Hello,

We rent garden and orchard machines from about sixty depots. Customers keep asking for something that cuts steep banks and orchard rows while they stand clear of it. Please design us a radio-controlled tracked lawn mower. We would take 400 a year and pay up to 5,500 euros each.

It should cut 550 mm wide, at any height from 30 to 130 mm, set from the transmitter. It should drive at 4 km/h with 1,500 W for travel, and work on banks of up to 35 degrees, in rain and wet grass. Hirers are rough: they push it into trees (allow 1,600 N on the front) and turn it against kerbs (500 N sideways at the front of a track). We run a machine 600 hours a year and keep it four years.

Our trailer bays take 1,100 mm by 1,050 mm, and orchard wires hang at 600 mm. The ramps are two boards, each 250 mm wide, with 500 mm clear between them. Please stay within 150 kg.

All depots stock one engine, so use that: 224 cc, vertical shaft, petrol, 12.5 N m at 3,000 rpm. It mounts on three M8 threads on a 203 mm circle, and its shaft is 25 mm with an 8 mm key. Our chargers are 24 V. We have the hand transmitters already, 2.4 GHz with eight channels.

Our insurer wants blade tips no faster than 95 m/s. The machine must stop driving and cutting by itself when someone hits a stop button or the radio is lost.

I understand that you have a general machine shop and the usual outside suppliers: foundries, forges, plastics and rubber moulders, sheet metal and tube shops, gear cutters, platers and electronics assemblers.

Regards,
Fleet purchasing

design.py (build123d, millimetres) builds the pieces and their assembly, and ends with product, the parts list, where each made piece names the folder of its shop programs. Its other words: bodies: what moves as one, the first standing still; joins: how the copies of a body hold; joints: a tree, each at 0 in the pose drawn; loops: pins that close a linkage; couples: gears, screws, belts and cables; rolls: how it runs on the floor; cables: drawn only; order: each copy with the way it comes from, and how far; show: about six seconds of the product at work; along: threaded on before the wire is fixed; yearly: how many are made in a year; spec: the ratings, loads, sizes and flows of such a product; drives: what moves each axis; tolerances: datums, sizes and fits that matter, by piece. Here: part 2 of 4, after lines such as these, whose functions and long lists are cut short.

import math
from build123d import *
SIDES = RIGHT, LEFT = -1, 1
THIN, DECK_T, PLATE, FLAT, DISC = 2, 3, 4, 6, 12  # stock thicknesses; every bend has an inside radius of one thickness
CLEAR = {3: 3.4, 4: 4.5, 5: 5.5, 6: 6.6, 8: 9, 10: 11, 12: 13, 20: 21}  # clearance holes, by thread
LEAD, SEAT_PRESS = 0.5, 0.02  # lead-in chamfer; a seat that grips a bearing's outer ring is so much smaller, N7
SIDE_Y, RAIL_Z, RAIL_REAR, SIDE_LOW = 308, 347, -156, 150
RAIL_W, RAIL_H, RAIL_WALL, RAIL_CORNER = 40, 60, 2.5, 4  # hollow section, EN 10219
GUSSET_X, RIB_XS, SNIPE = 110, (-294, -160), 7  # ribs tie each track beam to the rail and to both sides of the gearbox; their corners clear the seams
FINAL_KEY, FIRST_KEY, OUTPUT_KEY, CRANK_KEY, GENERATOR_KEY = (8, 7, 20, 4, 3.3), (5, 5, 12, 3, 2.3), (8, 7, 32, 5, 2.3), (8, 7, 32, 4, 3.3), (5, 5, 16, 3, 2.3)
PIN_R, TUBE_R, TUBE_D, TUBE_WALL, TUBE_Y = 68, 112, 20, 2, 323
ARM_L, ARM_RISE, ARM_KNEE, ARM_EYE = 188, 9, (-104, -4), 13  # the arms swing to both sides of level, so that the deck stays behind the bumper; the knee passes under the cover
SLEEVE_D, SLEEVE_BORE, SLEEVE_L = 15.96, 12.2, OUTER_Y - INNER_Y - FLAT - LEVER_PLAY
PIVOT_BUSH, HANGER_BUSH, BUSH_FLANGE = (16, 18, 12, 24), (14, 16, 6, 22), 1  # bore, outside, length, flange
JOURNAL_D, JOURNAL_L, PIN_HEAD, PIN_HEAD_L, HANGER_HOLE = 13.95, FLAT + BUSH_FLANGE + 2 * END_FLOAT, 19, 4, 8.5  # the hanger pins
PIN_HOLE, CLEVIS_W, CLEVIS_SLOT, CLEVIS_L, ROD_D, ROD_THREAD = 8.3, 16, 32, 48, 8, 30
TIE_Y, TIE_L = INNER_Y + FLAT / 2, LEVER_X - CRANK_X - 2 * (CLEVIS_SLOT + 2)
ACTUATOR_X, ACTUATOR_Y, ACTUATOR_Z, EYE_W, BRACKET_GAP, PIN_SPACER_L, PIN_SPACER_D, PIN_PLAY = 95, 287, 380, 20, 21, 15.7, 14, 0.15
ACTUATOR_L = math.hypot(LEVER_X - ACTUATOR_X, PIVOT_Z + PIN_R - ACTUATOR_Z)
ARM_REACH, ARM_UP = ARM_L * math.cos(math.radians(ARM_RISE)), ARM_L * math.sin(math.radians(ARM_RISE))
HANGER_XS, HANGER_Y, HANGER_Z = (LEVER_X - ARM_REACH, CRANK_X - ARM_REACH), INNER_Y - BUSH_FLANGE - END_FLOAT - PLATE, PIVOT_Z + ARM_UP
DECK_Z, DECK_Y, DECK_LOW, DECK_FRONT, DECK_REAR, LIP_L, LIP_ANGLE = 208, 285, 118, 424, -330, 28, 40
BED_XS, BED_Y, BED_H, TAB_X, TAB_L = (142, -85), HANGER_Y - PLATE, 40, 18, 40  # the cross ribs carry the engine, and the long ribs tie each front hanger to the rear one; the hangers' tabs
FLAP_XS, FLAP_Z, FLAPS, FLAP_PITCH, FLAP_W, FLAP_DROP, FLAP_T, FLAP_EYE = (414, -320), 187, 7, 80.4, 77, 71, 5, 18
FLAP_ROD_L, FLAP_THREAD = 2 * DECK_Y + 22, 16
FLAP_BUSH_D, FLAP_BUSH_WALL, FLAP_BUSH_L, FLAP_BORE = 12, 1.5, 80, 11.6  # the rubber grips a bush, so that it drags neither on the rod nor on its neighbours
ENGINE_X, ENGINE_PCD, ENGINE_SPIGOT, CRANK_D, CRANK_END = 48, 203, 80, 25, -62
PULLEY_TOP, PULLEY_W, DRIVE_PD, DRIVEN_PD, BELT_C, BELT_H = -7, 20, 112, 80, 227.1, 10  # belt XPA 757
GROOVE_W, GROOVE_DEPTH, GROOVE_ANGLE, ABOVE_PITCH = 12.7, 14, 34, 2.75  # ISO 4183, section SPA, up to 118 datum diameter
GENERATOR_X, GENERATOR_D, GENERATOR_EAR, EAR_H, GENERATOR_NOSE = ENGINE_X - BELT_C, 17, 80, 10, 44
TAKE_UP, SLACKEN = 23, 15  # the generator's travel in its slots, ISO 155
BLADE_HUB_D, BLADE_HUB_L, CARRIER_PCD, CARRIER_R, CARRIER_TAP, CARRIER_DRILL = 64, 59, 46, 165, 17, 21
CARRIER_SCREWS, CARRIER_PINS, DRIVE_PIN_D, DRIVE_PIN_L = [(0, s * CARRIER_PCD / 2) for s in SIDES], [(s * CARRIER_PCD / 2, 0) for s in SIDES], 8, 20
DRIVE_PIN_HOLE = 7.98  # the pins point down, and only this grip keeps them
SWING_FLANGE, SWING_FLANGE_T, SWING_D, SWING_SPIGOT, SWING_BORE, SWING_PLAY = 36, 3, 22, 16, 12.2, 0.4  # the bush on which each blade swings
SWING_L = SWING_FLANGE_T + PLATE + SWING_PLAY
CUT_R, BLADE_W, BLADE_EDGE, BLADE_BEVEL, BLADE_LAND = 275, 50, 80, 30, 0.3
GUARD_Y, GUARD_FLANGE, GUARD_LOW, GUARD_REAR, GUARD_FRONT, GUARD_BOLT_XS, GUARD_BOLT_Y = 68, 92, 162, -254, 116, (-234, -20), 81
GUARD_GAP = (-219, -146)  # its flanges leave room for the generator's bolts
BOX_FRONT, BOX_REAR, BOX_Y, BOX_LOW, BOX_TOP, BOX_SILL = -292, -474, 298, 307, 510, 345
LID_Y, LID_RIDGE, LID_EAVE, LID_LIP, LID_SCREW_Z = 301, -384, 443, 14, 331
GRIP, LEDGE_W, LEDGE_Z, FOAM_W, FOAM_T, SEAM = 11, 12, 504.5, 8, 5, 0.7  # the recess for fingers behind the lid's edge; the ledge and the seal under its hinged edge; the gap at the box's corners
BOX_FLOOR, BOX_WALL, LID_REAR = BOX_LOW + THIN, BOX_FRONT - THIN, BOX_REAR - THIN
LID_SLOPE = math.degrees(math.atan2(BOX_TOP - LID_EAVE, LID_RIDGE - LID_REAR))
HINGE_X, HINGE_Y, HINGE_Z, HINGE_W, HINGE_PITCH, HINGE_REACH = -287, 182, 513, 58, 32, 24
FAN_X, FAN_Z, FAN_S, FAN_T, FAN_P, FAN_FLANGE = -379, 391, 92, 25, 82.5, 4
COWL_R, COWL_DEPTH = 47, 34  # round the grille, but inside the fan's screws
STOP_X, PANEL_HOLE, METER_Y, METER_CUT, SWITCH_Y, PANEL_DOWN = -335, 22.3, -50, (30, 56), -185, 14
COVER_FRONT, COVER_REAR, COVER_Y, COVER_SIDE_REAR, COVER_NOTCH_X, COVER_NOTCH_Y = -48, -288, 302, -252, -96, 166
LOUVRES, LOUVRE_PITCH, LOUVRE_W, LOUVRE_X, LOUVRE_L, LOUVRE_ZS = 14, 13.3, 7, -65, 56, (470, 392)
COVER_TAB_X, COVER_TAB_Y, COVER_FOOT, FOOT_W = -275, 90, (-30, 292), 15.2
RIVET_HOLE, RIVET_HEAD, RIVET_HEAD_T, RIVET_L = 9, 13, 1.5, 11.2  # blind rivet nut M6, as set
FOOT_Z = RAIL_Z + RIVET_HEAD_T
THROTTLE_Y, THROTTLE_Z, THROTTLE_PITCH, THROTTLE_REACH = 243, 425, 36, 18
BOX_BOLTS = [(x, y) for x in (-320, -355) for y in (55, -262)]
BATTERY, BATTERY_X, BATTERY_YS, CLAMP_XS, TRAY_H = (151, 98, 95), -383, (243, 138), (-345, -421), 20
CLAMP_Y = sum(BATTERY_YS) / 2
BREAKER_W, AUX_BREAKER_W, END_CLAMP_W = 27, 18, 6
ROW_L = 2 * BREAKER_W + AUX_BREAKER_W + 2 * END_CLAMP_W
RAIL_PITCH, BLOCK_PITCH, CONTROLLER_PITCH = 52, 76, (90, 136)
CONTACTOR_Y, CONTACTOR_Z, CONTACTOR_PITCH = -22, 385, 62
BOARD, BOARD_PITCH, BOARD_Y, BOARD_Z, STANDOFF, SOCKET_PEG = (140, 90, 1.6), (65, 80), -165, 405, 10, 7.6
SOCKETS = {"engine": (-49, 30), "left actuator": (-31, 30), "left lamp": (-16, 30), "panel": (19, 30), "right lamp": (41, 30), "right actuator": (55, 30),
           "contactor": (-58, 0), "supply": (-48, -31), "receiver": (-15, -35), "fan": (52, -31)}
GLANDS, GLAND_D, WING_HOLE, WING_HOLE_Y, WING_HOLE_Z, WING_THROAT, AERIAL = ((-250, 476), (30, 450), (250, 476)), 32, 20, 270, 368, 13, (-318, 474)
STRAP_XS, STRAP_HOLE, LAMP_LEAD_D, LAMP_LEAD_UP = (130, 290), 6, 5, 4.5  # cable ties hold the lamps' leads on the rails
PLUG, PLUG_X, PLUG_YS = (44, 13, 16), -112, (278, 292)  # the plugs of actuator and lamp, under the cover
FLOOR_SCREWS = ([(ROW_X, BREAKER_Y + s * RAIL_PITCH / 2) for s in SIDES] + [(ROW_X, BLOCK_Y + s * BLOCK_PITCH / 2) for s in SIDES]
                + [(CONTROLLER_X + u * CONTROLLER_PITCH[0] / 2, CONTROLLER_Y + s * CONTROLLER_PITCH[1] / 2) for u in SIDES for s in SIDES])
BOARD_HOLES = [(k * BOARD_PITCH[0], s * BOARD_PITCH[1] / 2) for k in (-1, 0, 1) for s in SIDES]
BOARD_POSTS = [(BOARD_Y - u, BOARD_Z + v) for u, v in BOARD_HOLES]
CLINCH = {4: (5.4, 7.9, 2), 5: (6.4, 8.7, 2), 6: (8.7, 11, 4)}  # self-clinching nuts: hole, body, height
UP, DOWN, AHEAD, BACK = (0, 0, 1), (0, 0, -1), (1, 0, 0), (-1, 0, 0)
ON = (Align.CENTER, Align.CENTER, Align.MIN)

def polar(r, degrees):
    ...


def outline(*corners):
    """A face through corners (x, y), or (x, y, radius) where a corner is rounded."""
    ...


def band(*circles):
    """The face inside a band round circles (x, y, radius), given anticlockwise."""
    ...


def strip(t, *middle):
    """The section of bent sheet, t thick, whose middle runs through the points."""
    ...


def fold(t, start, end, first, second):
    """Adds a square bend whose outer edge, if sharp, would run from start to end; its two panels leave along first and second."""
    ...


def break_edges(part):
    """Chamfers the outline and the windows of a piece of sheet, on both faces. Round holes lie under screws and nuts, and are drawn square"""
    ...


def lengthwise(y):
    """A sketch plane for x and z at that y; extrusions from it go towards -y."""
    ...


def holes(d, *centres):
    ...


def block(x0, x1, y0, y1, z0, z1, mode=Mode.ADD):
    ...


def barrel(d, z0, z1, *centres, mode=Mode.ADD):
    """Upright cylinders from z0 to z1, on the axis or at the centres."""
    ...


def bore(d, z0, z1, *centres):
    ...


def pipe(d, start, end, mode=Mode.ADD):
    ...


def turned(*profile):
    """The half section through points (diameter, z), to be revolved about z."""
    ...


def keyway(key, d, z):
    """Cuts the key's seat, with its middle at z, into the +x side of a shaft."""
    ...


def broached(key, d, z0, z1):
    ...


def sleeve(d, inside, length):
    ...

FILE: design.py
# ---------------------------------------------------------------- lift; levers are drawn in x and z about their pivot
def lever_plate(upright, arm):
    """A lever that reaches up to the tie rod's pin or on to the cross tube, with or without an arm for the deck."""
    with BuildPart() as lever:
        with BuildSketch() as face:
            add(band((0, 0, 19), (0, upright, 15 if upright == TUBE_R else 11)))
            if arm:
                add([band((0, 0, 19), (*ARM_KNEE, 16)), band((*ARM_KNEE, 16), (-ARM_REACH, ARM_UP, ARM_EYE))])
                fillet(face.vertices().sort_by_distance((-18, 18, 0))[0], 12)
                fillet(face.vertices().sort_by_distance((ARM_KNEE[0] + 3, ARM_KNEE[1] + 16, 0))[0], 40)
                holes(HANGER_BUSH[1], (-ARM_REACH, ARM_UP))
            holes(12.3, (0, 0))
            holes(PIN_HOLE, (0, PIN_R))
            if upright == TUBE_R:
                holes(TUBE_D + 0.3, (0, TUBE_R))
        extrude(amount=FLAT)
    return lever.part


def make_outer_lever():
    return lever_plate(TUBE_R, arm=False)


def make_inner_lever():
    return lever_plate(TUBE_R, arm=True)


def make_rear_crank():
    return lever_plate(PIN_R, arm=True)


def make_cross_tube():
    with BuildPart() as tube:
        Cylinder(TUBE_D / 2, 2 * TUBE_Y)
        Cylinder(TUBE_D / 2 - TUBE_WALL, 2 * TUBE_Y, mode=Mode.SUBTRACT)
        chamfer(tube.edges().filter_by(GeomType.CIRCLE), LEAD)
    return tube.part


def make_pivot_sleeve():
    return sleeve(SLEEVE_D, SLEEVE_BORE, SLEEVE_L)


def make_hanger_pin():  # its end is bolted against the hanger, and its head keeps the arm on
    with BuildPart() as pin:
        revolve(turned((0, 0), (JOURNAL_D - 0.6, 0), (JOURNAL_D, 0.3), (JOURNAL_D, JOURNAL_L), (0, JOURNAL_L)), Axis.Z)
        with BuildSketch(Plane.XY.offset(JOURNAL_L)):
            RegularPolygon(PIN_HEAD / 2, 6, major_radius=False)
        extrude(amount=PIN_HEAD_L)
        bore(8, 0, JOURNAL_L + PIN_HEAD_L)  # M8
    return pin.part


def make_pin_spacer():
    return sleeve(PIN_SPACER_D, PIN_HOLE, PIN_SPACER_L)


def threaded_rod(length):  # M8 at both ends
    with BuildPart() as rod:
        Cylinder(ROD_D / 2, length)
        chamfer(rod.edges().filter_by(GeomType.CIRCLE), 0.8)
    return rod.part


def make_tie_rod():
    return threaded_rod(TIE_L)


def make_clevis():  # DIN 71752 G 8 x 32: its pin lies along y, its thread along x
    with BuildPart() as clevis:
        block(-10, CLEVIS_SLOT + 4, -CLEVIS_W / 2, CLEVIS_W / 2, -CLEVIS_W / 2, CLEVIS_W / 2)
        chamfer(clevis.edges().filter_by(Axis.Y).group_by(Axis.X)[0], 4)
        pipe(14, (CLEVIS_SLOT, 0, 0), (CLEVIS_L, 0, 0))
        block(-10, CLEVIS_SLOT, -4, 4, -CLEVIS_W, CLEVIS_W, Mode.SUBTRACT)
        pipe(8.1, (0, -CLEVIS_W, 0), (0, CLEVIS_W, 0), Mode.SUBTRACT)
        pipe(ROD_D, (CLEVIS_SLOT, 0, 0), (CLEVIS_L, 0, 0), Mode.SUBTRACT)
    return clevis.part


# The actuator's rear pin is its origin; it pushes along x, and its motor lies on top.
def make_actuator_housing():
    with BuildPart() as housing:
        with BuildSketch(Plane.YZ.offset(17)):
            add(band((0, 0, 19), (0, 40, 21.5)))
        extrude(amount=28)
        fillet(housing.edges().group_by(Axis.X)[0], 4)
        with BuildSketch(Plane.YZ.offset(45)):
            with Locations((0, 40)):
                Circle(21)
        extrude(amount=100)
        pipe(43, (141, 0, 40), (149, 0, 40))
        fillet(housing.edges().group_by(Axis.X)[-1], 2.5)
        pipe(16, (149, 0, 40), (153, 0, 40))
        for s in SIDES:
            pipe(6, (149, s * 14, 40), (151, s * 14, 40))
        block(45, 62, -18, 18, -17, 17)
        with BuildSketch(Plane.XZ):
            add(band((0, 0, 9), (12, 0, 9)))
        extrude(amount=EYE_W / 2, both=True)
        pipe(8.1, (0, -EYE_W, 0), (0, EYE_W, 0), Mode.SUBTRACT)
        pipe(20.2, (48, 0, 0), (62, 0, 0), Mode.SUBTRACT)
        pipe(11, (9, 0, 44), (17, 0, 44))  # cable gland
        for y, z in [(s * y, z) for s in SIDES for y, z in ((12.5, 15), (11, 50))]:  # the screws of the gear cover
            pipe(6, (15, y, z), (17, y, z))
        with BuildSketch(Plane.YZ.offset(30)) as seam:
            add(band((0, 0, 21), (0, 40, 23.5)))
            add(band((0, 0, 18.4), (0, 40, 20.9)), mode=Mode.SUBTRACT)
        extrude(seam.sketch, 0.8, mode=Mode.SUBTRACT)
    return housing.part


def make_actuator_tube():
    with BuildPart() as tube:
        with BuildSketch(Plane.YZ.offset(62)):
            RectangleRounded(32, 31, 7)
            holes(5, (-17, 0), (17, 0))
            holes(2, *[(u * 16.3, v * 7) for u in SIDES for v in SIDES])  # flutes
        extrude(amount=98)
        pipe(29, (160, 0, 0), (167, 0, 0))  # wiper cap
        pipe(20.2, (62, 0, 0), (167, 0, 0), Mode.SUBTRACT)
    return tube.part


def make_actuator_rod():
    with BuildPart() as rod:
        pipe(EYE_W, (ACTUATOR_L - 152, 0, 0), (ACTUATOR_L + 10, 0, 0))
        chamfer(rod.edges().group_by(Axis.X)[-1], 1.5)
        pipe(8.1, (ACTUATOR_L, -EYE_W, 0), (ACTUATOR_L, EYE_W, 0), Mode.SUBTRACT)
    return rod.part


# ---------------------------------------------------------------- deck and cutter
ENGINE_FEET = [polar(ENGINE_PCD / 2, a) for a in (60, 180, 300)]
GUARD_BOLTS = [(x, s * GUARD_BOLT_Y) for x in GUARD_BOLT_XS for s in SIDES]


def make_deck(brushed=True):
    top, (lip_x, lip_z), flat_y = DECK_Z - DECK_T / 2, polar(LIP_L, -LIP_ANGLE), DECK_Y - 2 * DECK_T
    front, rear = DECK_FRONT + 4, DECK_REAR - 4
    with BuildPart() as deck:
        with BuildSketch(Plane.XZ):
            add(strip(DECK_T, (rear - lip_x, top + lip_z), (rear, top), (front, top), (front + lip_x, top + lip_z)))
        extrude(amount=flat_y, both=True)
        for s in SIDES:
            fold(DECK_T, (DECK_REAR, s * DECK_Y, DECK_Z), (DECK_FRONT, s * DECK_Y, DECK_Z), (0, -s, 0), DOWN)
            with BuildSketch(lengthwise(s * (DECK_Y - DECK_T / 2))):
                add(outline((DECK_REAR, DECK_Z - 2 * DECK_T), (DECK_REAR, DECK_LOW, 8), (DECK_FRONT, DECK_LOW, 8), (DECK_FRONT, DECK_Z - 2 * DECK_T)))
                holes(ROD_D + 0.4, *[(x, FLAP_Z) for x in FLAP_XS])
            extrude(amount=DECK_T / 2, both=True)
        with BuildSketch(Plane.XY.offset(DECK_Z)):
            with Locations((ENGINE_X, 0)):
                Circle(ENGINE_SPIGOT / 2 + 0.25)
                with Locations(*ENGINE_FEET):
                    Circle(CLEAR[8] / 2)
            with Locations((GENERATOR_X + (SLACKEN - TAKE_UP) / 2, 0)):  # the generator slides to tension its belt
                SlotCenterToCenter(TAKE_UP + SLACKEN, GENERATOR_NOSE + 1)
                with GridLocations(0, 2 * GENERATOR_EAR, 1, 2):
                    RectangleRounded(TAKE_UP + SLACKEN + CLEAR[8] + 1, CLEAR[8], 1)
            with Locations(*[(x + TAB_X, s * (HANGER_Y + PLATE / 2)) for x in HANGER_XS for s in SIDES]):
                Rectangle(TAB_L + 0.4, PLATE + 0.4)
            with Locations(*GUARD_BOLTS):
                Circle(CLINCH[6][0] / 2)
        extrude(amount=-DECK_T, mode=Mode.SUBTRACT)
        if brushed:
            break_edges(deck.part)
    return deck.part


def make_deck_hanger():  # its tab stands in a slot of the deck, and a cross rib and a long rib brace it
    foot, rear, front = DECK_Z - HANGER_Z, TAB_X - 48, TAB_X + 48
    with BuildPart() as hanger:
        with BuildSketch():
            add(outline((rear, foot), (front, foot), (front, foot + BED_H + 4, 10), (11, ARM_EYE, 12), (-12, ARM_EYE, 12), (rear, foot + BED_H + 4, 10)))
            with Locations((TAB_X, foot)):
                Rectangle(TAB_L, 2 * DECK_T)
            holes(HANGER_HOLE, (0, 0))
        extrude(amount=PLATE)
    return hanger.part


def deck_rib(length):
    """A flat rib on the deck; grass and water get out at its lower corners."""
    half = length / 2
    with BuildPart() as plate:
        extrude(outline((SNIPE - half, 0), (half - SNIPE, 0), (half, SNIPE), (half, BED_H), (-half, BED_H), (-half, SNIPE)), PLATE, dir=UP)
    return plate.part


def make_deck_cross_rib():
    return deck_rib(2 * HANGER_Y)


def make_deck_long_rib():
    return deck_rib(BED_XS[0] - BED_XS[1] - PLATE)


def make_flap():  # its eye lies along z and swings on the rod; it hangs towards -y
    with BuildPart() as flap:
        extrude(outline((FLAP_T / 2, 0), (-FLAP_T / 2, 0), (-FLAP_T / 2, -FLAP_DROP, 1.5), (FLAP_T / 2, -FLAP_DROP, 1.5)), FLAP_W / 2, both=True)
        Cylinder(FLAP_EYE / 2, FLAP_W)
        Cylinder(FLAP_BORE / 2, FLAP_W, mode=Mode.SUBTRACT)
    return flap.part


def make_flap_bush():
    with BuildPart() as bush:
        Cylinder(FLAP_BUSH_D / 2, FLAP_BUSH_L)
        Cylinder(FLAP_BUSH_D / 2 - FLAP_BUSH_WALL, FLAP_BUSH_L, mode=Mode.SUBTRACT)
    return bush.part


def make_flap_rod():
    return threaded_rod(FLAP_ROD_L)


def make_belt_guard():
    top, wall_top, t = DECK_Z - DECK_T, DECK_Z - DECK_T - 2 * THIN, THIN
    rear, front, flange_front = GUARD_REAR + 2 * t + 1, GUARD_FRONT - 2 * t - 1, GUARD_BOLT_XS[1] + 80
    flanges, low = ((rear, GUARD_GAP[0]), (GUARD_GAP[1], flange_front)), wall_top - 2
    with BuildPart() as guard:
        with BuildSketch(Plane.XZ):
            add(strip(t, (GUARD_REAR + t / 2, top - 1), (GUARD_REAR + t / 2, GUARD_LOW + t / 2), (GUARD_FRONT - t / 2, GUARD_LOW + t / 2), (GUARD_FRONT - t / 2, top - 1)))
        extrude(amount=GUARD_Y - 2 * t, both=True)
        for s in SIDES:
            fold(t, (rear, s * GUARD_Y, GUARD_LOW), (front, s * GUARD_Y, GUARD_LOW), (0, -s, 0), UP)
            with BuildSketch(lengthwise(s * (GUARD_Y - t / 2))):
                add(outline((rear, GUARD_LOW + 2 * t), (front, GUARD_LOW + 2 * t), (front, low), (flange_front, low), (flange_front, wall_top), (GUARD_GAP[1], wall_top), (GUARD_GAP[1], low),
                            (GUARD_GAP[0], low), (GUARD_GAP[0], wall_top), (rear, wall_top)))
            extrude(amount=t / 2, both=True)
            for x0, x1 in flanges:
                fold(t, (x0, s * (GUARD_Y - t), top), (x1, s * (GUARD_Y - t), top), (0, s, 0), DOWN)
                with BuildSketch(Plane.XY.offset(top - t)):
                    add(outline((x0, s * (GUARD_Y + t)), (x0, s * GUARD_FLANGE, 5), (x1, s * GUARD_FLANGE, 5), (x1, s * (GUARD_Y + t))))
                extrude(amount=t)
        bore(CLEAR[6], top - t, top, *GUARD_BOLTS)
        bore(BLADE_HUB_D + 6, GUARD_LOW, GUARD_LOW + t, (ENGINE_X, 0))
    return guard.part


def vee_groove(pitch_d):
    """The rim of a pulley whose top face is z = 0, from the top down."""
    outside, middle, narrow = pitch_d + 2 * ABOVE_PITCH, -PULLEY_W / 2, GROOVE_W / 2 - GROOVE_DEPTH * math.tan(math.radians(GROOVE_ANGLE / 2))
    return [(outside - 2 * LEAD, 0), (outside, -LEAD), (outside, middle + GROOVE_W / 2), (outside - 2 * GROOVE_DEPTH, middle + narrow), (outside - 2 * GROOVE_DEPTH, middle - narrow),
            (outside, middle - GROOVE_W / 2), (outside, LEAD - PULLEY_W), (outside - 2 * LEAD, -PULLEY_W)]


def make_blade_hub():
    with BuildPart() as hub:
        revolve(turned((CRANK_D, -LEAD), (CRANK_D + 2 * LEAD, 0), *vee_groove(DRIVE_PD), (BLADE_HUB_D, -PULLEY_W), (BLADE_HUB_D, LEAD - BLADE_HUB_L), (BLADE_HUB_D - 2 * LEAD, -BLADE_HUB_L), (CRANK_D, -BLADE_HUB_L)), Axis.Z)
        broached(CRANK_KEY, CRANK_D, -BLADE_HUB_L, 0)
        bore(8, -BLADE_HUB_L, CARRIER_TAP - BLADE_HUB_L, *CARRIER_SCREWS)  # M8
        bore(6.8, -BLADE_HUB_L, CARRIER_DRILL - BLADE_HUB_L, *CARRIER_SCREWS)
        bore(DRIVE_PIN_HOLE, -BLADE_HUB_L, CARRIER_TAP - BLADE_HUB_L, *CARRIER_PINS)  # reamed for a press fit
        with Locations(*over(CARRIER_TAP - BLADE_HUB_L, *CARRIER_PINS)):  # the drill's point
            Cone(DRIVE_PIN_HOLE / 2, 0, 0.3 * DRIVE_PIN_D, align=ON, mode=Mode.SUBTRACT)
    return hub.part


def make_generator_pulley():
    with BuildPart() as pulley:
        revolve(turned((GENERATOR_D, -LEAD), (GENERATOR_D + 2 * LEAD, 0), *vee_groove(DRIVEN_PD), (GENERATOR_D, -PULLEY_W)), Axis.Z)
        broached(GENERATOR_KEY, GENERATOR_D, -PULLEY_W, 0)
    return pulley.part


def make_v_belt():  # drawn without its cogs
    narrow = GROOVE_W / 2 - BELT_H * math.tan(math.radians(GROOVE_ANGLE / 2))
    with BuildPart() as belt:
        with BuildSketch(Plane.XZ.shift_origin((DRIVE_PD / 2, 0, 0))):
            add(outline((ABOVE_PITCH, -GROOVE_W / 2), (ABOVE_PITCH, GROOVE_W / 2), (ABOVE_PITCH - BELT_H, narrow), (ABOVE_PITCH - BELT_H, -narrow)))
        sweep(path=band((0, 0, DRIVE_PD / 2), (-BELT_C, 0, DRIVEN_PD / 2)).wire())
    return belt.part


CARRIER_HOLES = [(10.3, (0, 0)), *[(CLEAR[8], p) for p in CARRIER_SCREWS], *[(DRIVE_PIN_D + 0.1, p) for p in CARRIER_PINS], *[(SWING_SPIGOT, (0, s * CARRIER_R)) for s in SIDES]]


def make_blade_carrier(brushed=True):
    with BuildPart() as carrier:
        with BuildSketch():
            add(band((0, -CARRIER_R, 25), (6, 0, 36), (0, CARRIER_R, 25), (-6, 0, 36)))
            for d, centre in CARRIER_HOLES:
                holes(d, centre)
        extrude(amount=FLAT)
        if brushed:
            break_edges(carrier.part)
    return carrier.part


# The bush's shoulder is z = 0. The bolt clamps it to the carrier, and leaves the blade free.
SWING_PROFILE = [(SWING_SPIGOT - 0.1 - 2 * LEAD, FLAT - LEAD), (SWING_SPIGOT - 0.1, FLAT - 2 * LEAD), (SWING_SPIGOT - 0.1, 0), (SWING_D, 0), (SWING_D, SWING_FLANGE_T - SWING_L),
                 (SWING_FLANGE, SWING_FLANGE_T - SWING_L), (SWING_FLANGE, LEAD - SWING_L), (SWING_FLANGE - 2 * LEAD, -SWING_L)]


def make_blade_bush():
    with BuildPart() as bush:
        revolve(turned(*SWING_PROFILE, (SWING_BORE, -SWING_L), (SWING_BORE, FLAT - LEAD)), Axis.Z)
    return bush.part


BLADE_L = math.floor(math.sqrt(CUT_R ** 2 - BLADE_W ** 2 / 4) + 0.5) - CARRIER_R


def make_blade(sharp=True):  # its bolt is the origin; the edge on -y leads
    half, land = BLADE_W / 2, BLADE_LAND
    run = (PLATE - land) / math.tan(math.radians(BLADE_BEVEL))
    with BuildPart() as blade:
        with BuildSketch():
            add(outline((-half, run + 1 - half, 18), (BLADE_L - BLADE_EDGE - 8, run + 1 - half, 6), (BLADE_L - BLADE_EDGE, -half), (BLADE_L, -half), (BLADE_L, half, 4), (-half, half, 22)))
            holes(SWING_D + 0.4, (0, 0))
        extrude(amount=PLATE)
        if sharp:
            extrude(Plane.YZ * outline((-half, land), (run - half, PLATE), (-half, PLATE)), BLADE_L, dir=AHEAD, mode=Mode.SUBTRACT)
    return blade.part


# The engine's origin is on the crank's axis, in its mounting face.
SHROUD_LOW, RECOIL_LOW, RECOIL_TOP = 150, 234, 276
SHROUD_ROWS = [(-96, -55, 55, 214), (-72, -96, 92, 224), (0, -107, 103, 227), (80, -107, 98, 226), (160, -105, 84, 220), (225, -102, 56, 210), (256, -92, 30, 200)]  # x, y from, y to, top
CRANK_KEY_Z, GENERATOR_KEY_Z = PULLEY_TOP - 26, PULLEY_TOP - 10


def make_engine_crankcase():
    with BuildPart() as case:
        barrel(ENGINE_SPIGOT, -5, 0)
        barrel(170, 0, 48)
        for x, y in ENGINE_FEET:
            extrude(band((x, y, 13), (x / 2, y / 2, 26)), 20, dir=UP)
        barrel(178, 48, 58)
        barrel(160, 58, SHROUD_LOW)
        pipe(84, (60, 0, 104), (215, 0, 104))
        with BuildSketch(*[Plane.YZ.offset(x) for x in range(95, 210, 10)]):  # cooling fins
            with Locations((0, 104)):
                RectangleRounded(108, 90, 14)
        extrude(amount=3)
        block(210, 246, -50, 50, 70, 149)
        block(232, 246, -46, 46, 140, 166)
        pipe(30, (222, -62, 112), (222, 0, 112))  # exhaust port
        pipe(34, (200, 0, 120), (200, 104, 120))  # carburettor
        barrel(40, 72, 120, (200, 82))
        pipe(22, (-50, -60, 50), (-52, -124, 165))  # oil filler
        barrel(60, 45, 140, (-40, 92))  # starter motor
        bore(CRANK_D + 0.1, -5, 120)
        bore(8, 0, 20, *ENGINE_FEET)  # M8
    return case.part


def make_engine_crankshaft():
    with BuildPart() as crank:
        barrel(CRANK_D - 0.04, CRANK_END, PULLEY_TOP)
        chamfer(crank.edges().group_by(Axis.Z)[0], 1)
        barrel(32, PULLEY_TOP, -5.3)
        barrel(CRANK_D, -5.3, 119.7)
        keyway(CRANK_KEY, CRANK_D, CRANK_KEY_Z)
        bore(10, CRANK_END, CRANK_END + 34)  # M10
    return crank.part


def make_engine_valve_cover():
    with BuildPart() as cover:
        with BuildSketch(Plane.YZ.offset(246)):
            with Locations((0, 122)):
                RectangleRounded(92, 88, 12)
        extrude(amount=5)
        with BuildSketch(Plane.YZ.offset(251)):
            with Locations((0, 122)):
                RectangleRounded(68, 76, 14)
        extrude(amount=25, taper=10)
        fillet(cover.edges().group_by(Axis.X)[-1], 5)
        with BuildSketch(Plane.YZ.offset(251)):
            with Locations((0, 122)), GridLocations(78, 70, 2, 2):
                RegularPolygon(5, 6)
        extrude(amount=5)
    return cover.part


def make_engine_shroud():
    def section(x, y0, y1, top, inset=0, rise=0):
        return Plane.YZ.offset(x) * outline((y0 + inset, SHROUD_LOW + rise, 3), (y1 - inset, SHROUD_LOW + rise, 3), (y1 - inset - 3, top + rise, 12), (y0 + inset + 3, top + rise, 12))

    with BuildPart() as shroud:
        loft([section(*row) for row in SHROUD_ROWS])
        loft([section(x - 6, y0, y1, top, inset, 5) for (x, y0, y1, top), inset in zip(SHROUD_ROWS[2:], (22, 24, 28, 30, 32))])  # the raised bonnet
        for x, z in ((128, 231), (160, 228)):  # chevrons
            with BuildSketch(Plane((x, -8, z - 6), (1, 0, -0.1), (0.1, 0, 1))):
                add(outline((0, 0), (-28, -42), (14, 0), (-28, 42)))
            extrude(amount=5)
        barrel(190, 205, RECOIL_LOW)
        block(205, 270, -120, 120, SHROUD_LOW - 1, 170, Mode.SUBTRACT)
    return shroud.part


def make_engine_recoil_starter():
    with BuildPart() as recoil:
        with BuildSketch(Plane.XZ):
            add(outline((94, RECOIL_LOW), (94, RECOIL_LOW + 4), (89, RECOIL_LOW + 5), (78, RECOIL_TOP, 4), (0, RECOIL_TOP), (0, RECOIL_LOW), (58, RECOIL_LOW), (58, RECOIL_TOP - 12),
                        (30, RECOIL_TOP - 12), (30, RECOIL_TOP - 3), (75, RECOIL_TOP - 3), (86, RECOIL_LOW)))
        revolve(axis=Axis.Z)
        vents = [Rot(0, 0, 72 * bay + 10.5 * k - 38) * Pos(82, 0, RECOIL_LOW + 12 + 9.5 * row) for bay in range(5) for k in range(5) for row in range(3)]
        with Locations(*vents):
            Box(24, 11, 7, mode=Mode.SUBTRACT)
        with BuildSketch() as slots:
            for r in (47, 56, 65):
                for k in range(6):
                    SlotArc(CenterArc((0, 0), r, 60 * k + 8, 44), 6)
        extrude(Pos(0, 0, RECOIL_TOP) * slots.sketch, 3, dir=DOWN, mode=Mode.SUBTRACT)
        barrel(74, RECOIL_TOP, RECOIL_TOP + 1)
        barrel(10, RECOIL_LOW + 4, RECOIL_LOW + 10, *[polar(89, 72 * k - 53) for k in range(5)])
        pipe(24, (-58, -48, 257), (-72, -60, 261))  # rope guide
    return recoil.part


def make_engine_starter_grip():
    guide, middle = Vector(-72, -60, 261), Vector(-104, -86, 270)
    way = (middle - guide).normalized()
    with BuildPart() as grip:
        pipe(15, guide + way * 0.2, middle)
        with BuildSketch(Plane(middle, way.cross(Vector(0.5, -0.3, 0.8)), way)):
            SlotOverall(88, 22)
        extrude(amount=16)
        fillet(grip.faces().sort_by(Axis((0, 0, 0), way))[-1].edges(), 6)
    return grip.part


def make_engine_tank():
    with BuildPart() as tank:
        extrude(Plane.XY.offset(146) * outline((-178, -138, 30), (-82, -138, 14), (-82, -100, 8), (-98, -62, 8), (-98, 105, 14), (-178, 105, 30)), 80, dir=UP)
        fillet(tank.edges().group_by(Axis.Z)[-1], 7)
        barrel(34, 226, 232, (-126, 45))
        barrel(50, 232, 250, (-126, 45))
        bore(6, 232, 250, *[(x - 126, y + 45) for x, y in [polar(26, 30 * k) for k in range(12)]])
        block(-100, -60, -30, 30, 140, 150)  # its bracket
        bore(160, 140, 150)
    return tank.part


def make_engine_air_cleaner():
    with BuildPart() as cleaner:
        extrude(Plane.XY.offset(95) * outline((55, 106, 20), (160, 104), (236, 104, 22), (236, 190, 45), (55, 196, 30)), 114, dir=UP)
        fillet(cleaner.edges().group_by(Axis.Z)[-1], 14)
        extrude(Plane.XY.offset(160) * outline((52, 105, 20), (239, 105, 22), (239, 193, 47), (52, 199, 32)), 7, dir=UP)  # the lid's joint
        barrel(32, 209, 222, (132, 152))
        bore(5, 211, 222, *[(x + 132, y + 152) for x, y in [polar(17, 45 * k) for k in range(8)]])
    return cleaner.part


def make_engine_silencer():
    with BuildPart() as silencer:
        block(112, 246, -168, -62, 48, 148)
        fillet(silencer.edges(), 14)
        for z in (78, 92, 106, 120):  # slots of the heat guard
            for x in (134, 182):
                block(x, x + 42, -168, -165, z - 3, z + 3, Mode.SUBTRACT)
        pipe(24, (246, -125, 85), (254, -125, 85))
        pipe(19, (230, -125, 85), (254, -125, 85), Mode.SUBTRACT)
    return silencer.part


def make_engine_oil_cap():
    low, top = Vector(-50, -60, 50), Vector(-52, -124, 165)
    with BuildPart() as cap:
        pipe(32, top, top + (top - low).normalized() * 16)
        fillet(cap.edges().filter_by(GeomType.CIRCLE).sort_by(Axis.Z)[-1], 5)
    return cap.part


def make_generator_stator():
    ears = [(0, s * GENERATOR_EAR) for s in SIDES]
    with BuildPart() as generator:
        barrel(GENERATOR_NOSE, -5, 0)
        extrude(band((0, -GENERATOR_EAR, 13), (1, 0, 50), (0, GENERATOR_EAR, 13), (-1, 0, 50)), EAR_H, dir=UP)
        barrel(100, EAR_H, 18)
        barrel(116, 18, 118)
        barrel(120, 52, 78)
        barrel(100, 118, 134)
        with PolarLocations(58, 16), Locations((0, 0, 34), (0, 0, 98)):
            Box(10, 9, 20, mode=Mode.SUBTRACT)  # vents
        barrel(6, 134, 144, (-30, -15), (-30, 15))  # terminals
        bore(GENERATOR_D + 0.1, -5, 100)
        bore(CLEAR[8], 0, EAR_H, *ears)
        bore(12.5, 0, 3, *ears)  # room for the bolts' square necks
    return generator.part


def make_generator_rotor():
    end = PULLEY_TOP - PULLEY_W + 1
    with BuildPart() as rotor:
        barrel(12, end - 15, end)  # M12
        barrel(GENERATOR_D - 0.04, end, PULLEY_TOP)
        barrel(24, PULLEY_TOP, -5.3)
        barrel(GENERATOR_D, -5.3, 99.7)
        keyway(GENERATOR_KEY, GENERATOR_D, GENERATOR_KEY_Z)
    return rotor.part


# ---------------------------------------------------------------- box, lid and cover
FAN_SCREWS = [(FAN_X + u * FAN_P / 2, FAN_Z + v * FAN_P / 2) for u in SIDES for v in SIDES]
HINGE_SCREW_YS = [s * HINGE_Y + u * HINGE_PITCH / 2 for s in SIDES for u in SIDES]
SLOPE = Plane(((LID_RIDGE + LID_REAR) / 2, 0, (BOX_TOP + LID_EAVE) / 2)).rotated((0, -LID_SLOPE, 0))  # the lid's instrument panel
SLOPE = SLOPE.shift_origin(SLOPE.origin - SLOPE.x_dir * PANEL_DOWN)


def grille():
    with BuildSketch() as slots:
        for r, gap in ((39, 9), (29.5, 12), (20, 18), (10, 36)):
            for k in range(3):
                SlotArc(CenterArc((FAN_X, FAN_Z), r, 120 * k + 90 + gap, 120 - 2 * gap), 6)
    return slots.sketch

def make_grille_cowl():  # spun; its rim is welded to the box, and its mouth opens towards -y, which is down
    inside, front, wide = COWL_R - THIN, COWL_DEPTH - THIN, 2 * COWL_R
    with BuildPart() as cowl:
        with BuildSketch(Plane.XZ):
            add(outline((inside, 0), (COWL_R, 0), (COWL_R, COWL_DEPTH, 2 * THIN), (0, COWL_DEPTH), (0, front), (inside, front, THIN)))
        revolve(axis=Axis.Z)
        extrude(outline((0, 0), (-wide, -wide), (wide, -wide)), front - 3, dir=UP, mode=Mode.SUBTRACT)
    return cowl.part


def make_box(brushed=True):
    t, low, top = THIN, BOX_LOW + 2 * THIN, BOX_TOP - THIN - 1
    front, rear, side, wall = BOX_FRONT - 2 * t, BOX_REAR + GRIP + t, BOX_Y - 2 * t, BOX_FRONT - t / 2
    with BuildPart() as box:
        with BuildSketch(Plane.XZ):
            add(strip(t, (BOX_REAR + t / 2, BOX_SILL), (BOX_REAR + t / 2, BOX_LOW + GRIP), (BOX_REAR + GRIP, BOX_LOW + t / 2), (wall, BOX_LOW + t / 2), (wall, low + 6)))
        extrude(amount=side, both=True)
        with BuildSketch(Plane.XZ):  # the front wall and its ledge reach the side walls, and the seams are closed with sealer
            add(strip(t, (wall, low + 6), (wall, LEDGE_Z - t / 2), (BOX_FRONT - LEDGE_W, LEDGE_Z - t / 2)))
        extrude(amount=BOX_Y - t - SEAM, both=True)
        for s in SIDES:
            fold(t, (rear + 1, s * BOX_Y, BOX_LOW), (front - 1, s * BOX_Y, BOX_LOW), (0, -s, 0), UP)
            with BuildSketch(lengthwise(s * (BOX_Y - t / 2))):
                add(outline((rear + 1, low), (front - 1, low), (front - 1, low + 3), (BOX_FRONT, low + 6), (BOX_FRONT, top - 1), (LID_RIDGE + 1, top, 5), (BOX_REAR + 1, LID_EAVE - 2, 5), (BOX_REAR + 1, low + 6), (rear + 1, low + 3)))
                add(grille(), mode=Mode.SUBTRACT)
                if s == RIGHT:
                    holes(CLEAR[4], *FAN_SCREWS)
                else:
                    holes(6.5, AERIAL)
            extrude(amount=t / 2, both=True)
        with BuildSketch(Plane.YZ.offset(BOX_FRONT)):
            for d, centres in ((GLAND_D + 0.2, GLANDS), (4.2, BOARD_POSTS), (CLINCH[5][0], [(y, HINGE_Z - HINGE_REACH) for y in HINGE_SCREW_YS]),
                               (CLINCH[4][0], [(CONTACTOR_Y + s * CONTACTOR_PITCH / 2, CONTACTOR_Z) for s in SIDES])):
                with Locations(*centres):
                    Circle(d / 2)
        extrude(amount=-t, mode=Mode.SUBTRACT)
        pipe(CLINCH[6][0], (BOX_REAR, 0, LID_SCREW_Z), (BOX_REAR + t, 0, LID_SCREW_Z), Mode.SUBTRACT)
        bore(CLEAR[8], BOX_LOW, BOX_FLOOR, *BOX_BOLTS)
        bore(CLEAR[6], BOX_LOW, BOX_FLOOR, *[(x, CLAMP_Y) for x in CLAMP_XS])
        bore(CLINCH[4][0], BOX_LOW, BOX_FLOOR, *FLOOR_SCREWS)
        if brushed:
            break_edges(box.part)
    return box.part


def make_lid_seal():  # the shut lid squeezes it by 30 %
    with BuildPart() as seal:
        Box(FOAM_W, 2 * (BOX_Y - THIN - SEAM), FOAM_T, align=ON)
    return seal.part


def make_cover_bracket():  # welded to the box's front wall; its screw is the z axis
    wall = BOX_FRONT + THIN / 2 - COVER_TAB_X
    with BuildPart() as bracket:
        with BuildSketch(Plane.XZ):
            add(strip(THIN, (wall, -28), (wall, -THIN / 2), (12, -THIN / 2)))
        extrude(amount=15, both=True)
        bore(CLINCH[6][0], -THIN, 0)
    return bracket.part


def make_lid(brushed=True):
    t = THIN
    corners = [Vector(BOX_WALL, BOX_TOP), Vector(LID_RIDGE, BOX_TOP), Vector(LID_REAR, LID_EAVE), Vector(LID_REAR, BOX_LOW + 2)]
    mitres = [0, math.tan(math.radians(LID_SLOPE / 2)), math.tan(math.radians(45 - LID_SLOPE / 2)), 0]
    with BuildPart() as lid:
        with BuildSketch(Plane.XZ):
            add(strip(t, corners[0] + Vector(0, -t / 2), corners[1] + Vector(mitres[1] * t / 2, -t / 2), corners[2] + Vector(t / 2, -mitres[2] * t / 2), corners[3] + Vector(t / 2, 0)))
        extrude(amount=LID_Y - 2 * t, both=True)
        for a, b, ma, mb in zip(corners, corners[1:], mitres, mitres[1:]):  # a mitred lip at each end of each panel
            way = (b - a).normalized()
            inward = Vector(-way.Y, way.X)
            lip = [p + way * sign * (m * deep + bool(m)) + inward * deep for p, sign, m, deep in ((a, 1, ma, 2 * t), (b, -1, mb, 2 * t), (b, -1, mb, LID_LIP), (a, 1, ma, LID_LIP))]
            for s in SIDES:
                start, end = [(p.X, s * LID_Y, p.Y) for p in (lip[0] - inward * 2 * t, lip[1] - inward * 2 * t)]
                fold(t, start, end, (0, -s, 0), (inward.X, 0, inward.Y))
                extrude(lengthwise(s * (LID_Y - t / 2)) * outline(*[(p.X, p.Y) for p in lip]), t / 2, both=True)
        bore(PANEL_HOLE, BOX_TOP - t, BOX_TOP, (STOP_X, 0))
        bore(CLEAR[5], BOX_TOP - t, BOX_TOP, *[(HINGE_X - HINGE_REACH, y) for y in HINGE_SCREW_YS])
        with BuildSketch(SLOPE):
            with Locations((0, METER_Y)):
                Rectangle(*METER_CUT)
            with Locations((0, SWITCH_Y)):
                Circle(PANEL_HOLE / 2)
        extrude(amount=-t, mode=Mode.SUBTRACT)
        pipe(CLEAR[6] + 1, (LID_REAR, 0, LID_SCREW_Z), (BOX_REAR, 0, LID_SCREW_Z), Mode.SUBTRACT)
        if brushed:
            break_edges(lid.part)
    return lid.part


def make_motor_cover(brushed=True):
    t, top = THIN, BOX_TOP - 2 * THIN
    front, side, foot_x, foot_y = COVER_FRONT - 2 * t, COVER_Y - 2 * t, *COVER_FOOT
    hinge_in, hinge_out, low, foot_in, foot_out = HINGE_Y - HINGE_W / 2 - 3, HINGE_Y + HINGE_W / 2 + 3, FOOT_Z + 2 * t, foot_y - FOOT_W / 2, foot_y + FOOT_W / 2
    with BuildPart() as cover:
        with BuildSketch(Plane.XY.offset(BOX_TOP - t)):
            half = [(COVER_NOTCH_X, COVER_NOTCH_Y - 12, 14), (front - 8, COVER_NOTCH_Y - 12, 6), (front, COVER_NOTCH_Y), (front, side), (COVER_REAR, side, 8), (COVER_REAR, hinge_out, 2), (HINGE_X + 9, hinge_out, 2),
                    (HINGE_X + 9, hinge_in, 2), (COVER_REAR, hinge_in, 2)]
            add(outline(*half, *[(x, -y, *r) for x, y, *r in half[::-1]]))
            holes(CLEAR[6] + 1, *[(COVER_TAB_X, s * COVER_TAB_Y) for s in SIDES])
        extrude(amount=t)
        for s in SIDES:
            fold(t, (COVER_SIDE_REAR, s * COVER_Y, BOX_TOP), (front - 1, s * COVER_Y, BOX_TOP), (0, -s, 0), DOWN)
            with BuildSketch(lengthwise(s * (COVER_Y - t / 2))):
                add(outline((COVER_SIDE_REAR, top), (COVER_SIDE_REAR, 432, 5), (COVER_SIDE_REAR + 28, 428, 6), (COVER_SIDE_REAR + 28, RAIL_Z + 1, 4), (COVER_FRONT, RAIL_Z + 1), (COVER_FRONT, top - 3), (front - 1, top - 1), (front - 1, top)))
            extrude(amount=t / 2, both=True)
            fold(t, (COVER_FRONT, s * COVER_NOTCH_Y, BOX_TOP), (COVER_FRONT, s * (side - 1), BOX_TOP), BACK, DOWN)
            with BuildSketch(Plane.YZ.offset(COVER_FRONT - t)):  # wing
                add(outline(*[(s * y, *rest) for y, *rest in ((COVER_NOTCH_Y, top), (side - 1, top), (side - 1, top - 1), (foot_out, top - 3), (foot_out, low), (foot_in, low), (foot_in, low + 2), (COVER_NOTCH_Y, low + 2, 6))]))
                with Locations((s * WING_HOLE_Y, WING_HOLE_Z)):  # open below, so that the cover lifts off the leads
                    Circle(WING_HOLE / 2, mode=Mode.SUBTRACT)
                    Rectangle(WING_THROAT, WING_HOLE, align=(Align.CENTER, Align.MAX), mode=Mode.SUBTRACT)
                if s == LEFT:
                    holes(CLEAR[5], *[(THROTTLE_Y, THROTTLE_Z + u * THROTTLE_PITCH / 2) for u in SIDES])
            extrude(amount=t)
            fold(t, (COVER_FRONT - t, s * foot_in, FOOT_Z), (COVER_FRONT - t, s * foot_out, FOOT_Z), AHEAD, UP)
            with BuildSketch(Plane.XY.offset(FOOT_Z)):  # foot
                add(outline((COVER_FRONT + t, s * foot_in), (foot_x + 12, s * foot_in, 5), (foot_x + 12, s * foot_out, 5), (COVER_FRONT + t, s * foot_out)))
                holes(CLEAR[6], (foot_x, s * foot_y))
            extrude(amount=t)
        with BuildSketch(Plane.XZ):
            with Locations(*[(LOUVRE_X - k * LOUVRE_PITCH, z) for z, count in zip(LOUVRE_ZS, (LOUVRES, LOUVRES - 2)) for k in range(count)]):
                RectangleRounded(LOUVRE_W, LOUVRE_L, 1.5)
        extrude(amount=COVER_Y, both=True, mode=Mode.SUBTRACT)
        if brushed:
            break_edges(cover.part)
    return cover.part


# The hinge's pin is its y axis.
def make_hinge_fixed_leaf():
    with BuildPart() as leaf:
        pipe(11, (0, -HINGE_W / 2, 0), (0, HINGE_W / 2, 0))
        block(BOX_FRONT - HINGE_X, 2, -HINGE_W / 2, HINGE_W / 2, -HINGE_REACH - 11, -2)
        pipe(14, (0, -15.2, 0), (0, 15.2, 0), Mode.SUBTRACT)
        pipe(6, (0, -16, 0), (0, 16, 0))
        for s in SIDES:
            pipe(CLEAR[5], (-6, s * HINGE_PITCH / 2, -HINGE_REACH), (3, s * HINGE_PITCH / 2, -HINGE_REACH), Mode.SUBTRACT)
    return leaf.part


def make_hinge_lid_leaf():
    low = BOX_TOP - HINGE_Z
    with BuildPart() as leaf:
        extrude(Plane.XY.offset(low) * outline((-HINGE_REACH - 12, -HINGE_W / 2, 4), (-7, -HINGE_W / 2), (-7, -15), (0, -15), (0, 15), (-7, 15), (-7, HINGE_W / 2), (-HINGE_REACH - 12, HINGE_W / 2, 4)), 8.5, dir=UP)
        pipe(11, (0, -15, 0), (0, 15, 0))
        pipe(6.05, (0, -15, 0), (0, 15, 0), Mode.SUBTRACT)
        bore(5, low, low + 7.5, *[(-HINGE_REACH, s * HINGE_PITCH / 2) for s in SIDES])  # M5
    return leaf.part


def make_throttle_base():  # its pivot is the y axis
    with BuildPart() as base:
        block(-THROTTLE_REACH, 8 - THROTTLE_REACH, -11, 13, -26, 26)
        fillet(base.edges().filter_by(Axis.X), 4)
        pipe(32, (0, 1, 0), (0, 13, 0))
        pipe(12, (0, -12, 0), (0, -9.2, 0))
        pipe(23, (0, -9.2, 0), (0, 1, 0), Mode.SUBTRACT)
        pipe(8, (0, -10, 0), (0, 1, 0))
        barrel(7, -30, -10, (0, 7))  # cable stop
        for s in SIDES:
            pipe(5, (-THROTTLE_REACH, 0, s * THROTTLE_PITCH / 2), (8 - THROTTLE_REACH, 0, s * THROTTLE_PITCH / 2), Mode.SUBTRACT)  # M5
    return base.part


def make_throttle_lever():
    with BuildPart() as lever:
        extrude(lengthwise(0.8) * band((0, 0, 11), (8, 44, 6)), 9.8, dir=(0, -1, 0))
        with Locations((9, -4, 50)):
            Box(19, 24, 20)
        fillet(lever.edges().filter_by_position(Axis.Z, 55, 70), 7)
        pipe(8.1, (0, -20, 0), (0, 20, 0), Mode.SUBTRACT)
    return lever.part


def make_battery_tray():
    t, (length, width, _) = THIN, BATTERY
    half_x, half_y = length / 2 + t + 0.5, BATTERY_YS[0] - CLAMP_Y + width / 2 + t + 0.5
    with BuildPart() as tray:
        with BuildSketch(Plane.XZ):
            add(strip(t, (t / 2 - half_x, TRAY_H), (t / 2 - half_x, t / 2), (half_x - t / 2, t / 2), (half_x - t / 2, TRAY_H)))
        extrude(amount=half_y - 2 * t, both=True)
        for s in SIDES:
            fold(t, (8 - half_x, s * half_y, 0), (half_x - 8, s * half_y, 0), (0, -s, 0), UP)
            block(8 - half_x, half_x - 8, s * half_y, s * (half_y - t), 2 * t, TRAY_H)
        bore(CLEAR[6], 0, t, *[(x - BATTERY_X, 0) for x in CLAMP_XS])
    return tray.part


def make_battery_clamp():
    with BuildPart() as clamp:
        with BuildSketch():
            RectangleRounded(CLAMP_XS[0] - CLAMP_XS[1] + 24, 120, 8)
            holes(CLEAR[6], *[(x - BATTERY_X, 0) for x in CLAMP_XS])
        extrude(amount=DECK_T)
    return clamp.part


# ---------------------------------------------------------------- electrics
def make_battery():
    length, width, height = BATTERY
    with BuildPart() as battery:
        block(-length / 2, length / 2, -width / 2, width / 2, 0, height)
        fillet(battery.edges().filter_by(Axis.Z) + battery.edges().group_by(Axis.Z)[0], 3)
        barrel(12, height, height + 8, *[(length / 2 - 12, s * 32) for s in SIDES])
    return battery.part


def make_din_rail():  # EN 60715, 35 x 7.5
    with BuildPart() as rail:
        with BuildSketch(Plane.XZ):
            add(outline((-17.5, 7.5), (-17.5, 6.5), (-13.5, 6.5), (-13.5, 0), (13.5, 0), (13.5, 6.5), (17.5, 6.5), (17.5, 7.5), (12.5, 7.5), (12.5, 1), (-12.5, 1), (-12.5, 7.5)))
        extrude(amount=ROW_L / 2 + 1, both=True)
        bore(CLEAR[4], 0, 1, *[(0, s * RAIL_PITCH / 2) for s in SIDES])
    return rail.part


def make_breaker(width):
    with BuildPart() as breaker:
        with BuildSketch(Plane.XZ):
            half = [(17.6, 7.5), (17.6, 6.4), (16.9, 6.4), (17.6, 4), (40, 4), (40, 52), (22, 52), (22, 68)]
            add(outline(*half, *[(-x, z) for x, z in half[::-1]]))
        extrude(amount=width / 2 - 0.1, both=True)
        block(-2, 12, -6, 6, 68, 76)
        bore(7, 46, 52, (-31, 0), (31, 0))
    return breaker.part


def make_end_clamp():  # its screw draws its jaws against the rail's lips
    with BuildPart() as clamp:
        with BuildSketch(Plane.XZ):
            half = [(17.5, 7.5), (17.5, 6.5), (15, 6.5), (15, 4), (22, 4), (22, 22), (12, 35)]
            add(outline(*half, *[(-x, z) for x, z in half[::-1]]))
        extrude(amount=END_CLAMP_W / 2, both=True)
        bore(4.5, 27, 35)
    return clamp.part


def make_distribution_block():
    with BuildPart() as terminal:
        block(-22, 22, -BLOCK_PITCH / 2 - 6, BLOCK_PITCH / 2 + 6, 0, 5)
        block(-22, 22, -31, 31, 5, 42)
        bore(5, 34, 42, *[(-10, y) for y in range(-24, 25, 8) if y])
        bore(10, 34, 42, (10, -15), (10, 15))
        bore(CLEAR[4], 0, 5, *[(0, s * BLOCK_PITCH / 2) for s in SIDES])
    return terminal.part


def make_motor_controller():
    (across, along) = CONTROLLER_PITCH
    with BuildPart() as controller:
        block(-across / 2 - 8, across / 2 + 8, -along / 2 - 6, along / 2 + 6, 0, 5)
        block(-across / 2 - 8, across / 2 + 8, -along / 2 + 7, along / 2 - 7, 5, 42)
        for x in range(-45, 46, 10):
            block(x - 2, x + 2, -along, along, 9, 20, Mode.SUBTRACT)  # air passages between the fins
        barrel(10, 42, 48, (-36, 52), (36, 52))  # battery terminals
        barrel(20, 42, 48, (-24, -50), (24, -50))  # keyed plugs: phases, Hall sensors and brake of each motor
        bore(CLEAR[4], 0, 5, *[(u * across / 2, s * along / 2) for u in SIDES for s in SIDES])
        bore(4, 32, 42, (-36, 0), (36, 0))  # M4
    return controller.part


def make_receiver():
    with BuildPart() as receiver:
        block(-42, 42, -12, 12, 0, 5)
        block(-29, 29, -34, 34, 0, 18)
        pipe(6, (-15, 34, 10), (-15, 42, 10))  # aerial socket
        bore(CLEAR[4], 0, 5, (-36, 0), (36, 0))
    return receiver.part


def make_contactor():
    with BuildPart() as contactor:
        block(-10, 10, -CONTACTOR_PITCH / 2 - 6, CONTACTOR_PITCH / 2 + 6, 0, 5)
        block(-24, 24, -23, 23, 0, 44)
        for s in SIDES:
            pipe(8, (24, s * 13, 30), (36, s * 13, 30))
            block(24, 32, s * 4 - 0.4, s * 4 + 0.4, 8, 14)
        bore(CLEAR[4], 0, 5, *[(0, s * CONTACTOR_PITCH / 2) for s in SIDES])
    return contactor.part


def make_control_board():
    with BuildPart() as board:
        with BuildSketch():
            Rectangle(*BOARD[:2])
            holes(3.2, *BOARD_HOLES, Vector(SOCKETS["engine"]) + (SOCKET_PEG, 0))
        extrude(amount=BOARD[2])
    return board.part


def make_fan_frame():
    corners = [(x - FAN_X, z - FAN_Z) for x, z in FAN_SCREWS]
    with BuildPart() as frame:
        with BuildSketch(Plane.XY, Plane.XY.offset(FAN_T - FAN_FLANGE)):
            RectangleRounded(FAN_S, FAN_S, 4)
        extrude(amount=FAN_FLANGE)
        barrel(FAN_S - 0.4, 0, FAN_T)
        barrel(8, 0, FAN_T, *corners)
        bore(88.2, 0, FAN_T)
        barrel(37, 0, 3)
        block(-45, 45, -2, 2, 0, 3)
        block(-2, 2, -45, 45, 0, 3)
        bore(4.3, 0, FAN_T, *corners)
    return frame.part


def make_fan_rotor():
    with BuildPart() as rotor:
        barrel(37, 3.4, FAN_T - 0.5)
        with PolarLocations(29.5, 7), Locations((0, 0, 14)):
            Box(24, 24, 1.2, rotation=(40, 0, 0))
    return rotor.part


def make_stop_body():
    with BuildPart() as body:
        barrel(29.5, 0, 11)
        fillet(body.edges().group_by(Axis.Z)[-1], 1.2)
        barrel(22, -13, 0)
        bore(18.3, 5, 11)
    return body.part


def make_stop_head():
    with BuildPart() as head:
        barrel(38, 19, 34)
        fillet(head.edges().group_by(Axis.Z)[-1], 5)
        fillet(head.edges().group_by(Axis.Z)[0], 3)
        barrel(18, 10.2, 19)
    return head.part


def make_stop_label():
    return ring(60, PANEL_HOLE, 1)


def make_switch_nut():
    with BuildPart() as nut:
        barrel(29, 0, 6)
        bore(2.9, 0, 6, *[polar(14.5, 30 * k) for k in range(12)])
        bore(22, 0, 6)
    return nut.part


def make_switch_contacts():
    with BuildPart() as contacts:
        block(-15, 15, -15, 15, -19, -10)
        bore(22, -13, -10)
        for s in SIDES:
            block(s * 0.2, s * 9.8, -19, 19, -47, -19)
        bore(6.5, -47, -44, *[(u * 5, s * 14) for u in SIDES for s in SIDES])
    return contacts.part


def make_switch_body():
    with BuildPart() as body:
        barrel(30, 0, 9)
        chamfer(body.edges().group_by(Axis.Z)[-1], 1.5)
        barrel(22, -13, 0)
        bore(23.3, 2, 9)
    return body.part


def make_switch_handle():
    with BuildPart() as handle:
        barrel(23, 2.2, 9.5)
        with BuildSketch(Plane.XY.offset(9.5)):
            RectangleRounded(22, 8, 3.5)
        extrude(amount=12, taper=3)
    return handle.part


def make_voltmeter():
    across, along = METER_CUT
    with BuildPart() as meter:
        block(-across / 2 - 3, across / 2 + 3, -along / 2 - 3, along / 2 + 3, 0, 2.5)
        block(-across / 2 + 0.2, across / 2 - 0.2, -along / 2 + 0.2, along / 2 - 0.2, -16, 0)
        block(-4, 11, -22, 22, 2, 2.5, Mode.SUBTRACT)  # display
        for s in SIDES:  # snap barbs
            extrude(Plane.YZ * outline((s * (along / 2 - 1), -THIN), (s * (along / 2 + 0.6), -THIN), (s * (along / 2 - 1), -12)), 5, both=True)
    return meter.part


def make_aerial():
    with BuildPart() as aerial:
        barrel(36, 0, 14)
        fillet(aerial.edges().group_by(Axis.Z)[-1], 6)
        barrel(6, -11, 0)  # M6
    return aerial.part


def make_gland():  # body, sealing ring, insert and dome nut, as tightened
    with BuildPart() as gland:
        barrel(36, 0, 1)
        add([hexagon(36, 1, 8.4), hexagon(36, 9.4, 22.4)])
        barrel(34.6, 8.4, 35)
        fillet(gland.edges().group_by(Axis.Z)[-1], 6)
        shank(GLAND_D, 9)  # M32 x 1.5
        bore(21, -9, 35)
    return gland.part


def make_gland_nut():
    with BuildPart() as nut:
        add(hexagon(41, 0, 7))
        bore(GLAND_D, 0, 7)
    return nut.part


def arrowhead():
    """Adds the barbed foot that snaps into a hole in the rail's top."""
    edge = STRAP_HOLE / 2 - 0.35
    for s in SIDES:
        extrude(Plane.XZ * outline(*[(s * x, z) for x, z in ((edge - 1, 0), (edge, 0), (edge, -RAIL_WALL), (edge + 0.8, -RAIL_WALL), (edge - 0.5, -RAIL_WALL - 5), (edge - 1, -RAIL_WALL - 5))]), 1.2, both=True)


def make_cable_tie():  # closed round a lead that runs along x
    with BuildPart() as tie:
        block(-5, 5, -4, 4, 0, 1.5)
        pipe(LAMP_LEAD_D + 2.8, (-1.8, 0, LAMP_LEAD_UP), (1.8, 0, LAMP_LEAD_UP))
        pipe(LAMP_LEAD_D + 0.4, (-1.8, 0, LAMP_LEAD_UP), (1.8, 0, LAMP_LEAD_UP), Mode.SUBTRACT)
        arrowhead()
    return tie.part


def make_lead_plug():  # plug and socket, mated
    with BuildPart() as plug:
        Box(*PLUG, align=ON)
        fillet(plug.edges().filter_by(Axis.X), 3)
        block(-8, 8, -3, 3, PLUG[2], PLUG[2] + 2.5)  # latch
        arrowhead()
    return plug.part


def make_grommet(hole):
    with BuildPart() as grommet:
        revolve(turned((0.8 * hole, 2), (hole + 4, 2), (hole + 6, 0), (hole, 0), (hole, -THIN), (hole + 1.4, -THIN), (hole - 2, -THIN - 3), (0.8 * hole, -THIN - 3)), Axis.Z)
    return grommet.part


# ---------------------------------------------------------------- standard parts
HEX = {4: (7, 2.8, 3.2, 5), 6: (10, 4, 5.2, 7), 8: (13, 5.3, 6.8, 9.2), 10: (16, 6.4, 8.4, 11.4), 12: (18, 7.5, 10.8, 14.4), 16: (24, 10, 13, 19), 20: (30, 12.5, 18, 24)}  # across flats, head, nut, lock nut
SHOULDER = {8: (13, 5.5, 4, 6, 11, 4.6, 2.6)}  # ISO 7379: head, its height, key, thread, its length, neck, its length
WASHER = {6: (6.4, 12, 1.6), 8: (8.4, 16, 1.6), 12: (13, 24, 2.5), 16: (17, 30, 3), 20: (21, 37, 3)}
FLANGE_HEAD = {6: (10, 6.6, 14.2, 1.1), 8: (13, 8.1, 18, 1.2), 10: (15, 9.2, 22.3, 1.5)}  # DIN 6921: across flats, height, flange, its edge


def hexagon(flats, z0, z1):
    corner, edge = flats / math.cos(math.radians(30)), 0.062 * flats
    with BuildPart() as head:
        with BuildSketch(Plane.XY.offset(z0)):
            RegularPolygon(flats / 2, 6, major_radius=False)
        extrude(amount=z1 - z0)
        revolve(turned((0, z0), (flats - 0.1, z0), (corner + 0.1, z0 + edge), (corner + 0.1, z1 - edge), (flats - 0.1, z1), (0, z1)), Axis.Z, mode=Mode.INTERSECT)
    return head.part


def shank(d, length):
    tip = min(0.6, 0.12 * d)
    revolve(turned((0, 0), (d, 0), (d, tip - length), (d - 2 * tip, -length), (0, -length)), Axis.Z)


def socket(flats, top, deep):
    with BuildSketch(Plane.XY.offset(top)) as key:
        RegularPolygon(flats / 2, 6, major_radius=False)
    extrude(key.sketch, -deep, mode=Mode.SUBTRACT)


def make_hex_bolt(d, length):
    with BuildPart() as bolt:
        add(hexagon(HEX[d][0], 0, HEX[d][1]))
        shank(d, length)
    return bolt.part


def make_flange_bolt(d, length):
    flats, height, flange, edge = FLANGE_HEAD[d]
    with BuildPart() as bolt:
        add(hexagon(flats, 0.5, height))
        revolve(turned((0, 0), (flange, 0), (flange, edge), (flats - 1, edge + 0.22 * (flange - flats)), (0, edge + 0.22 * (flange - flats))), Axis.Z)
        shank(d, length)
    return bolt.part


def make_cap_screw(d, length):
    head = {3: 5.5, 4: 7, 5: 8.5, 6: 10, 8: 13}[d]
    with BuildPart() as screw:
        barrel(head, 0, d)
        chamfer(screw.edges().group_by(Axis.Z)[-1], 0.09 * d)
        socket({3: 2.5, 4: 3, 5: 4, 6: 5, 8: 6}[d], d, 0.55 * d)
        shank(d, length)
    return screw.part


def make_button_screw(d, length):
    head, height, key = {4: (7.6, 2.2, 2.5), 5: (9.5, 2.75, 3), 6: (10.5, 3.3, 4)}[d]
    with BuildPart() as screw:
        revolve(turned((0, 0), (head, 0), (head, 0.15 * height), (0.9 * head, 0.4 * height), (0.68 * head, 0.77 * height), (0.41 * head, height), (0, height)), Axis.Z)
        socket(key, height, 0.6 * height)
        shank(d, length)
    return screw.part


def make_shoulder_screw(d, length):  # ISO 7379; the shoulder's end is z = 0
    head, height, key, m, run, neck, neck_l = SHOULDER[d]
    top = length + height
    with BuildPart() as screw:
        revolve(turned((0, top), (head - 1, top), (head, top - LEAD), (head, length), (d - 0.03, length), (d - 0.03, 0.3), (d - 0.6, 0), (neck, 0), (neck, -neck_l), (m, -neck_l), (m, 0.7 - run), (m - 1.4, -run), (0, -run)), Axis.Z)
        socket(key, top, 0.6 * height)
    return screw.part


def make_thumb_screw():  # DIN 653, M6 x 12
    with BuildPart() as screw:
        barrel(24, 0, 5)
        chamfer(screw.edges().filter_by(GeomType.CIRCLE), LEAD)
        shank(6, 12)
    return screw.part


def make_nut(d, lock=False):
    flats, _, height, whole = HEX[d]
    with BuildPart() as nut:
        add(hexagon(flats, 0, height))
        if lock:
            revolve(turned((0, height), (0.94 * flats, height), (0.8 * flats, whole), (0, whole)), Axis.Z)
        bore(d, 0, whole)
    return nut.part


def make_flange_nut(d):  # DIN 6927, all metal
    height, flange, edge = {8: (9.4, 17.9, 1.2), 12: (13.8, 26, 1.8)}[d]
    flats = HEX[d][0]
    with BuildPart() as nut:
        add(hexagon(flats, 0.5, height))
        revolve(turned((0, 0), (flange, 0), (flange, edge), (flats - 1, edge + 0.22 * (flange - flats)), (0, edge + 0.22 * (flange - flats))), Axis.Z)
        bore(d, 0, height)
    return nut.part


def make_carriage_bolt():  # DIN 603, M8 x 25
    with BuildPart() as bolt:
        revolve(turned((0, 0), (20, 0), (20, 0.8), (16, 2.7), (9, 4.2), (0, 4.6)), Axis.Z)
        block(-4, 4, -4, 4, -5, 0)
        shank(8, 25)
    return bolt.part


def make_rivet_nut():  # M6, as set in the rail's wall
    with BuildPart() as nut:
        barrel(RIVET_HEAD, 0, RIVET_HEAD_T)
        barrel(RIVET_HOLE, -RIVET_L, 0)
        barrel(12, -RAIL_WALL - 1.6, -RAIL_WALL)
        bore(7.2, -RAIL_WALL - 2, RIVET_HEAD_T)
        bore(6, -RIVET_L, 0)
    return nut.part
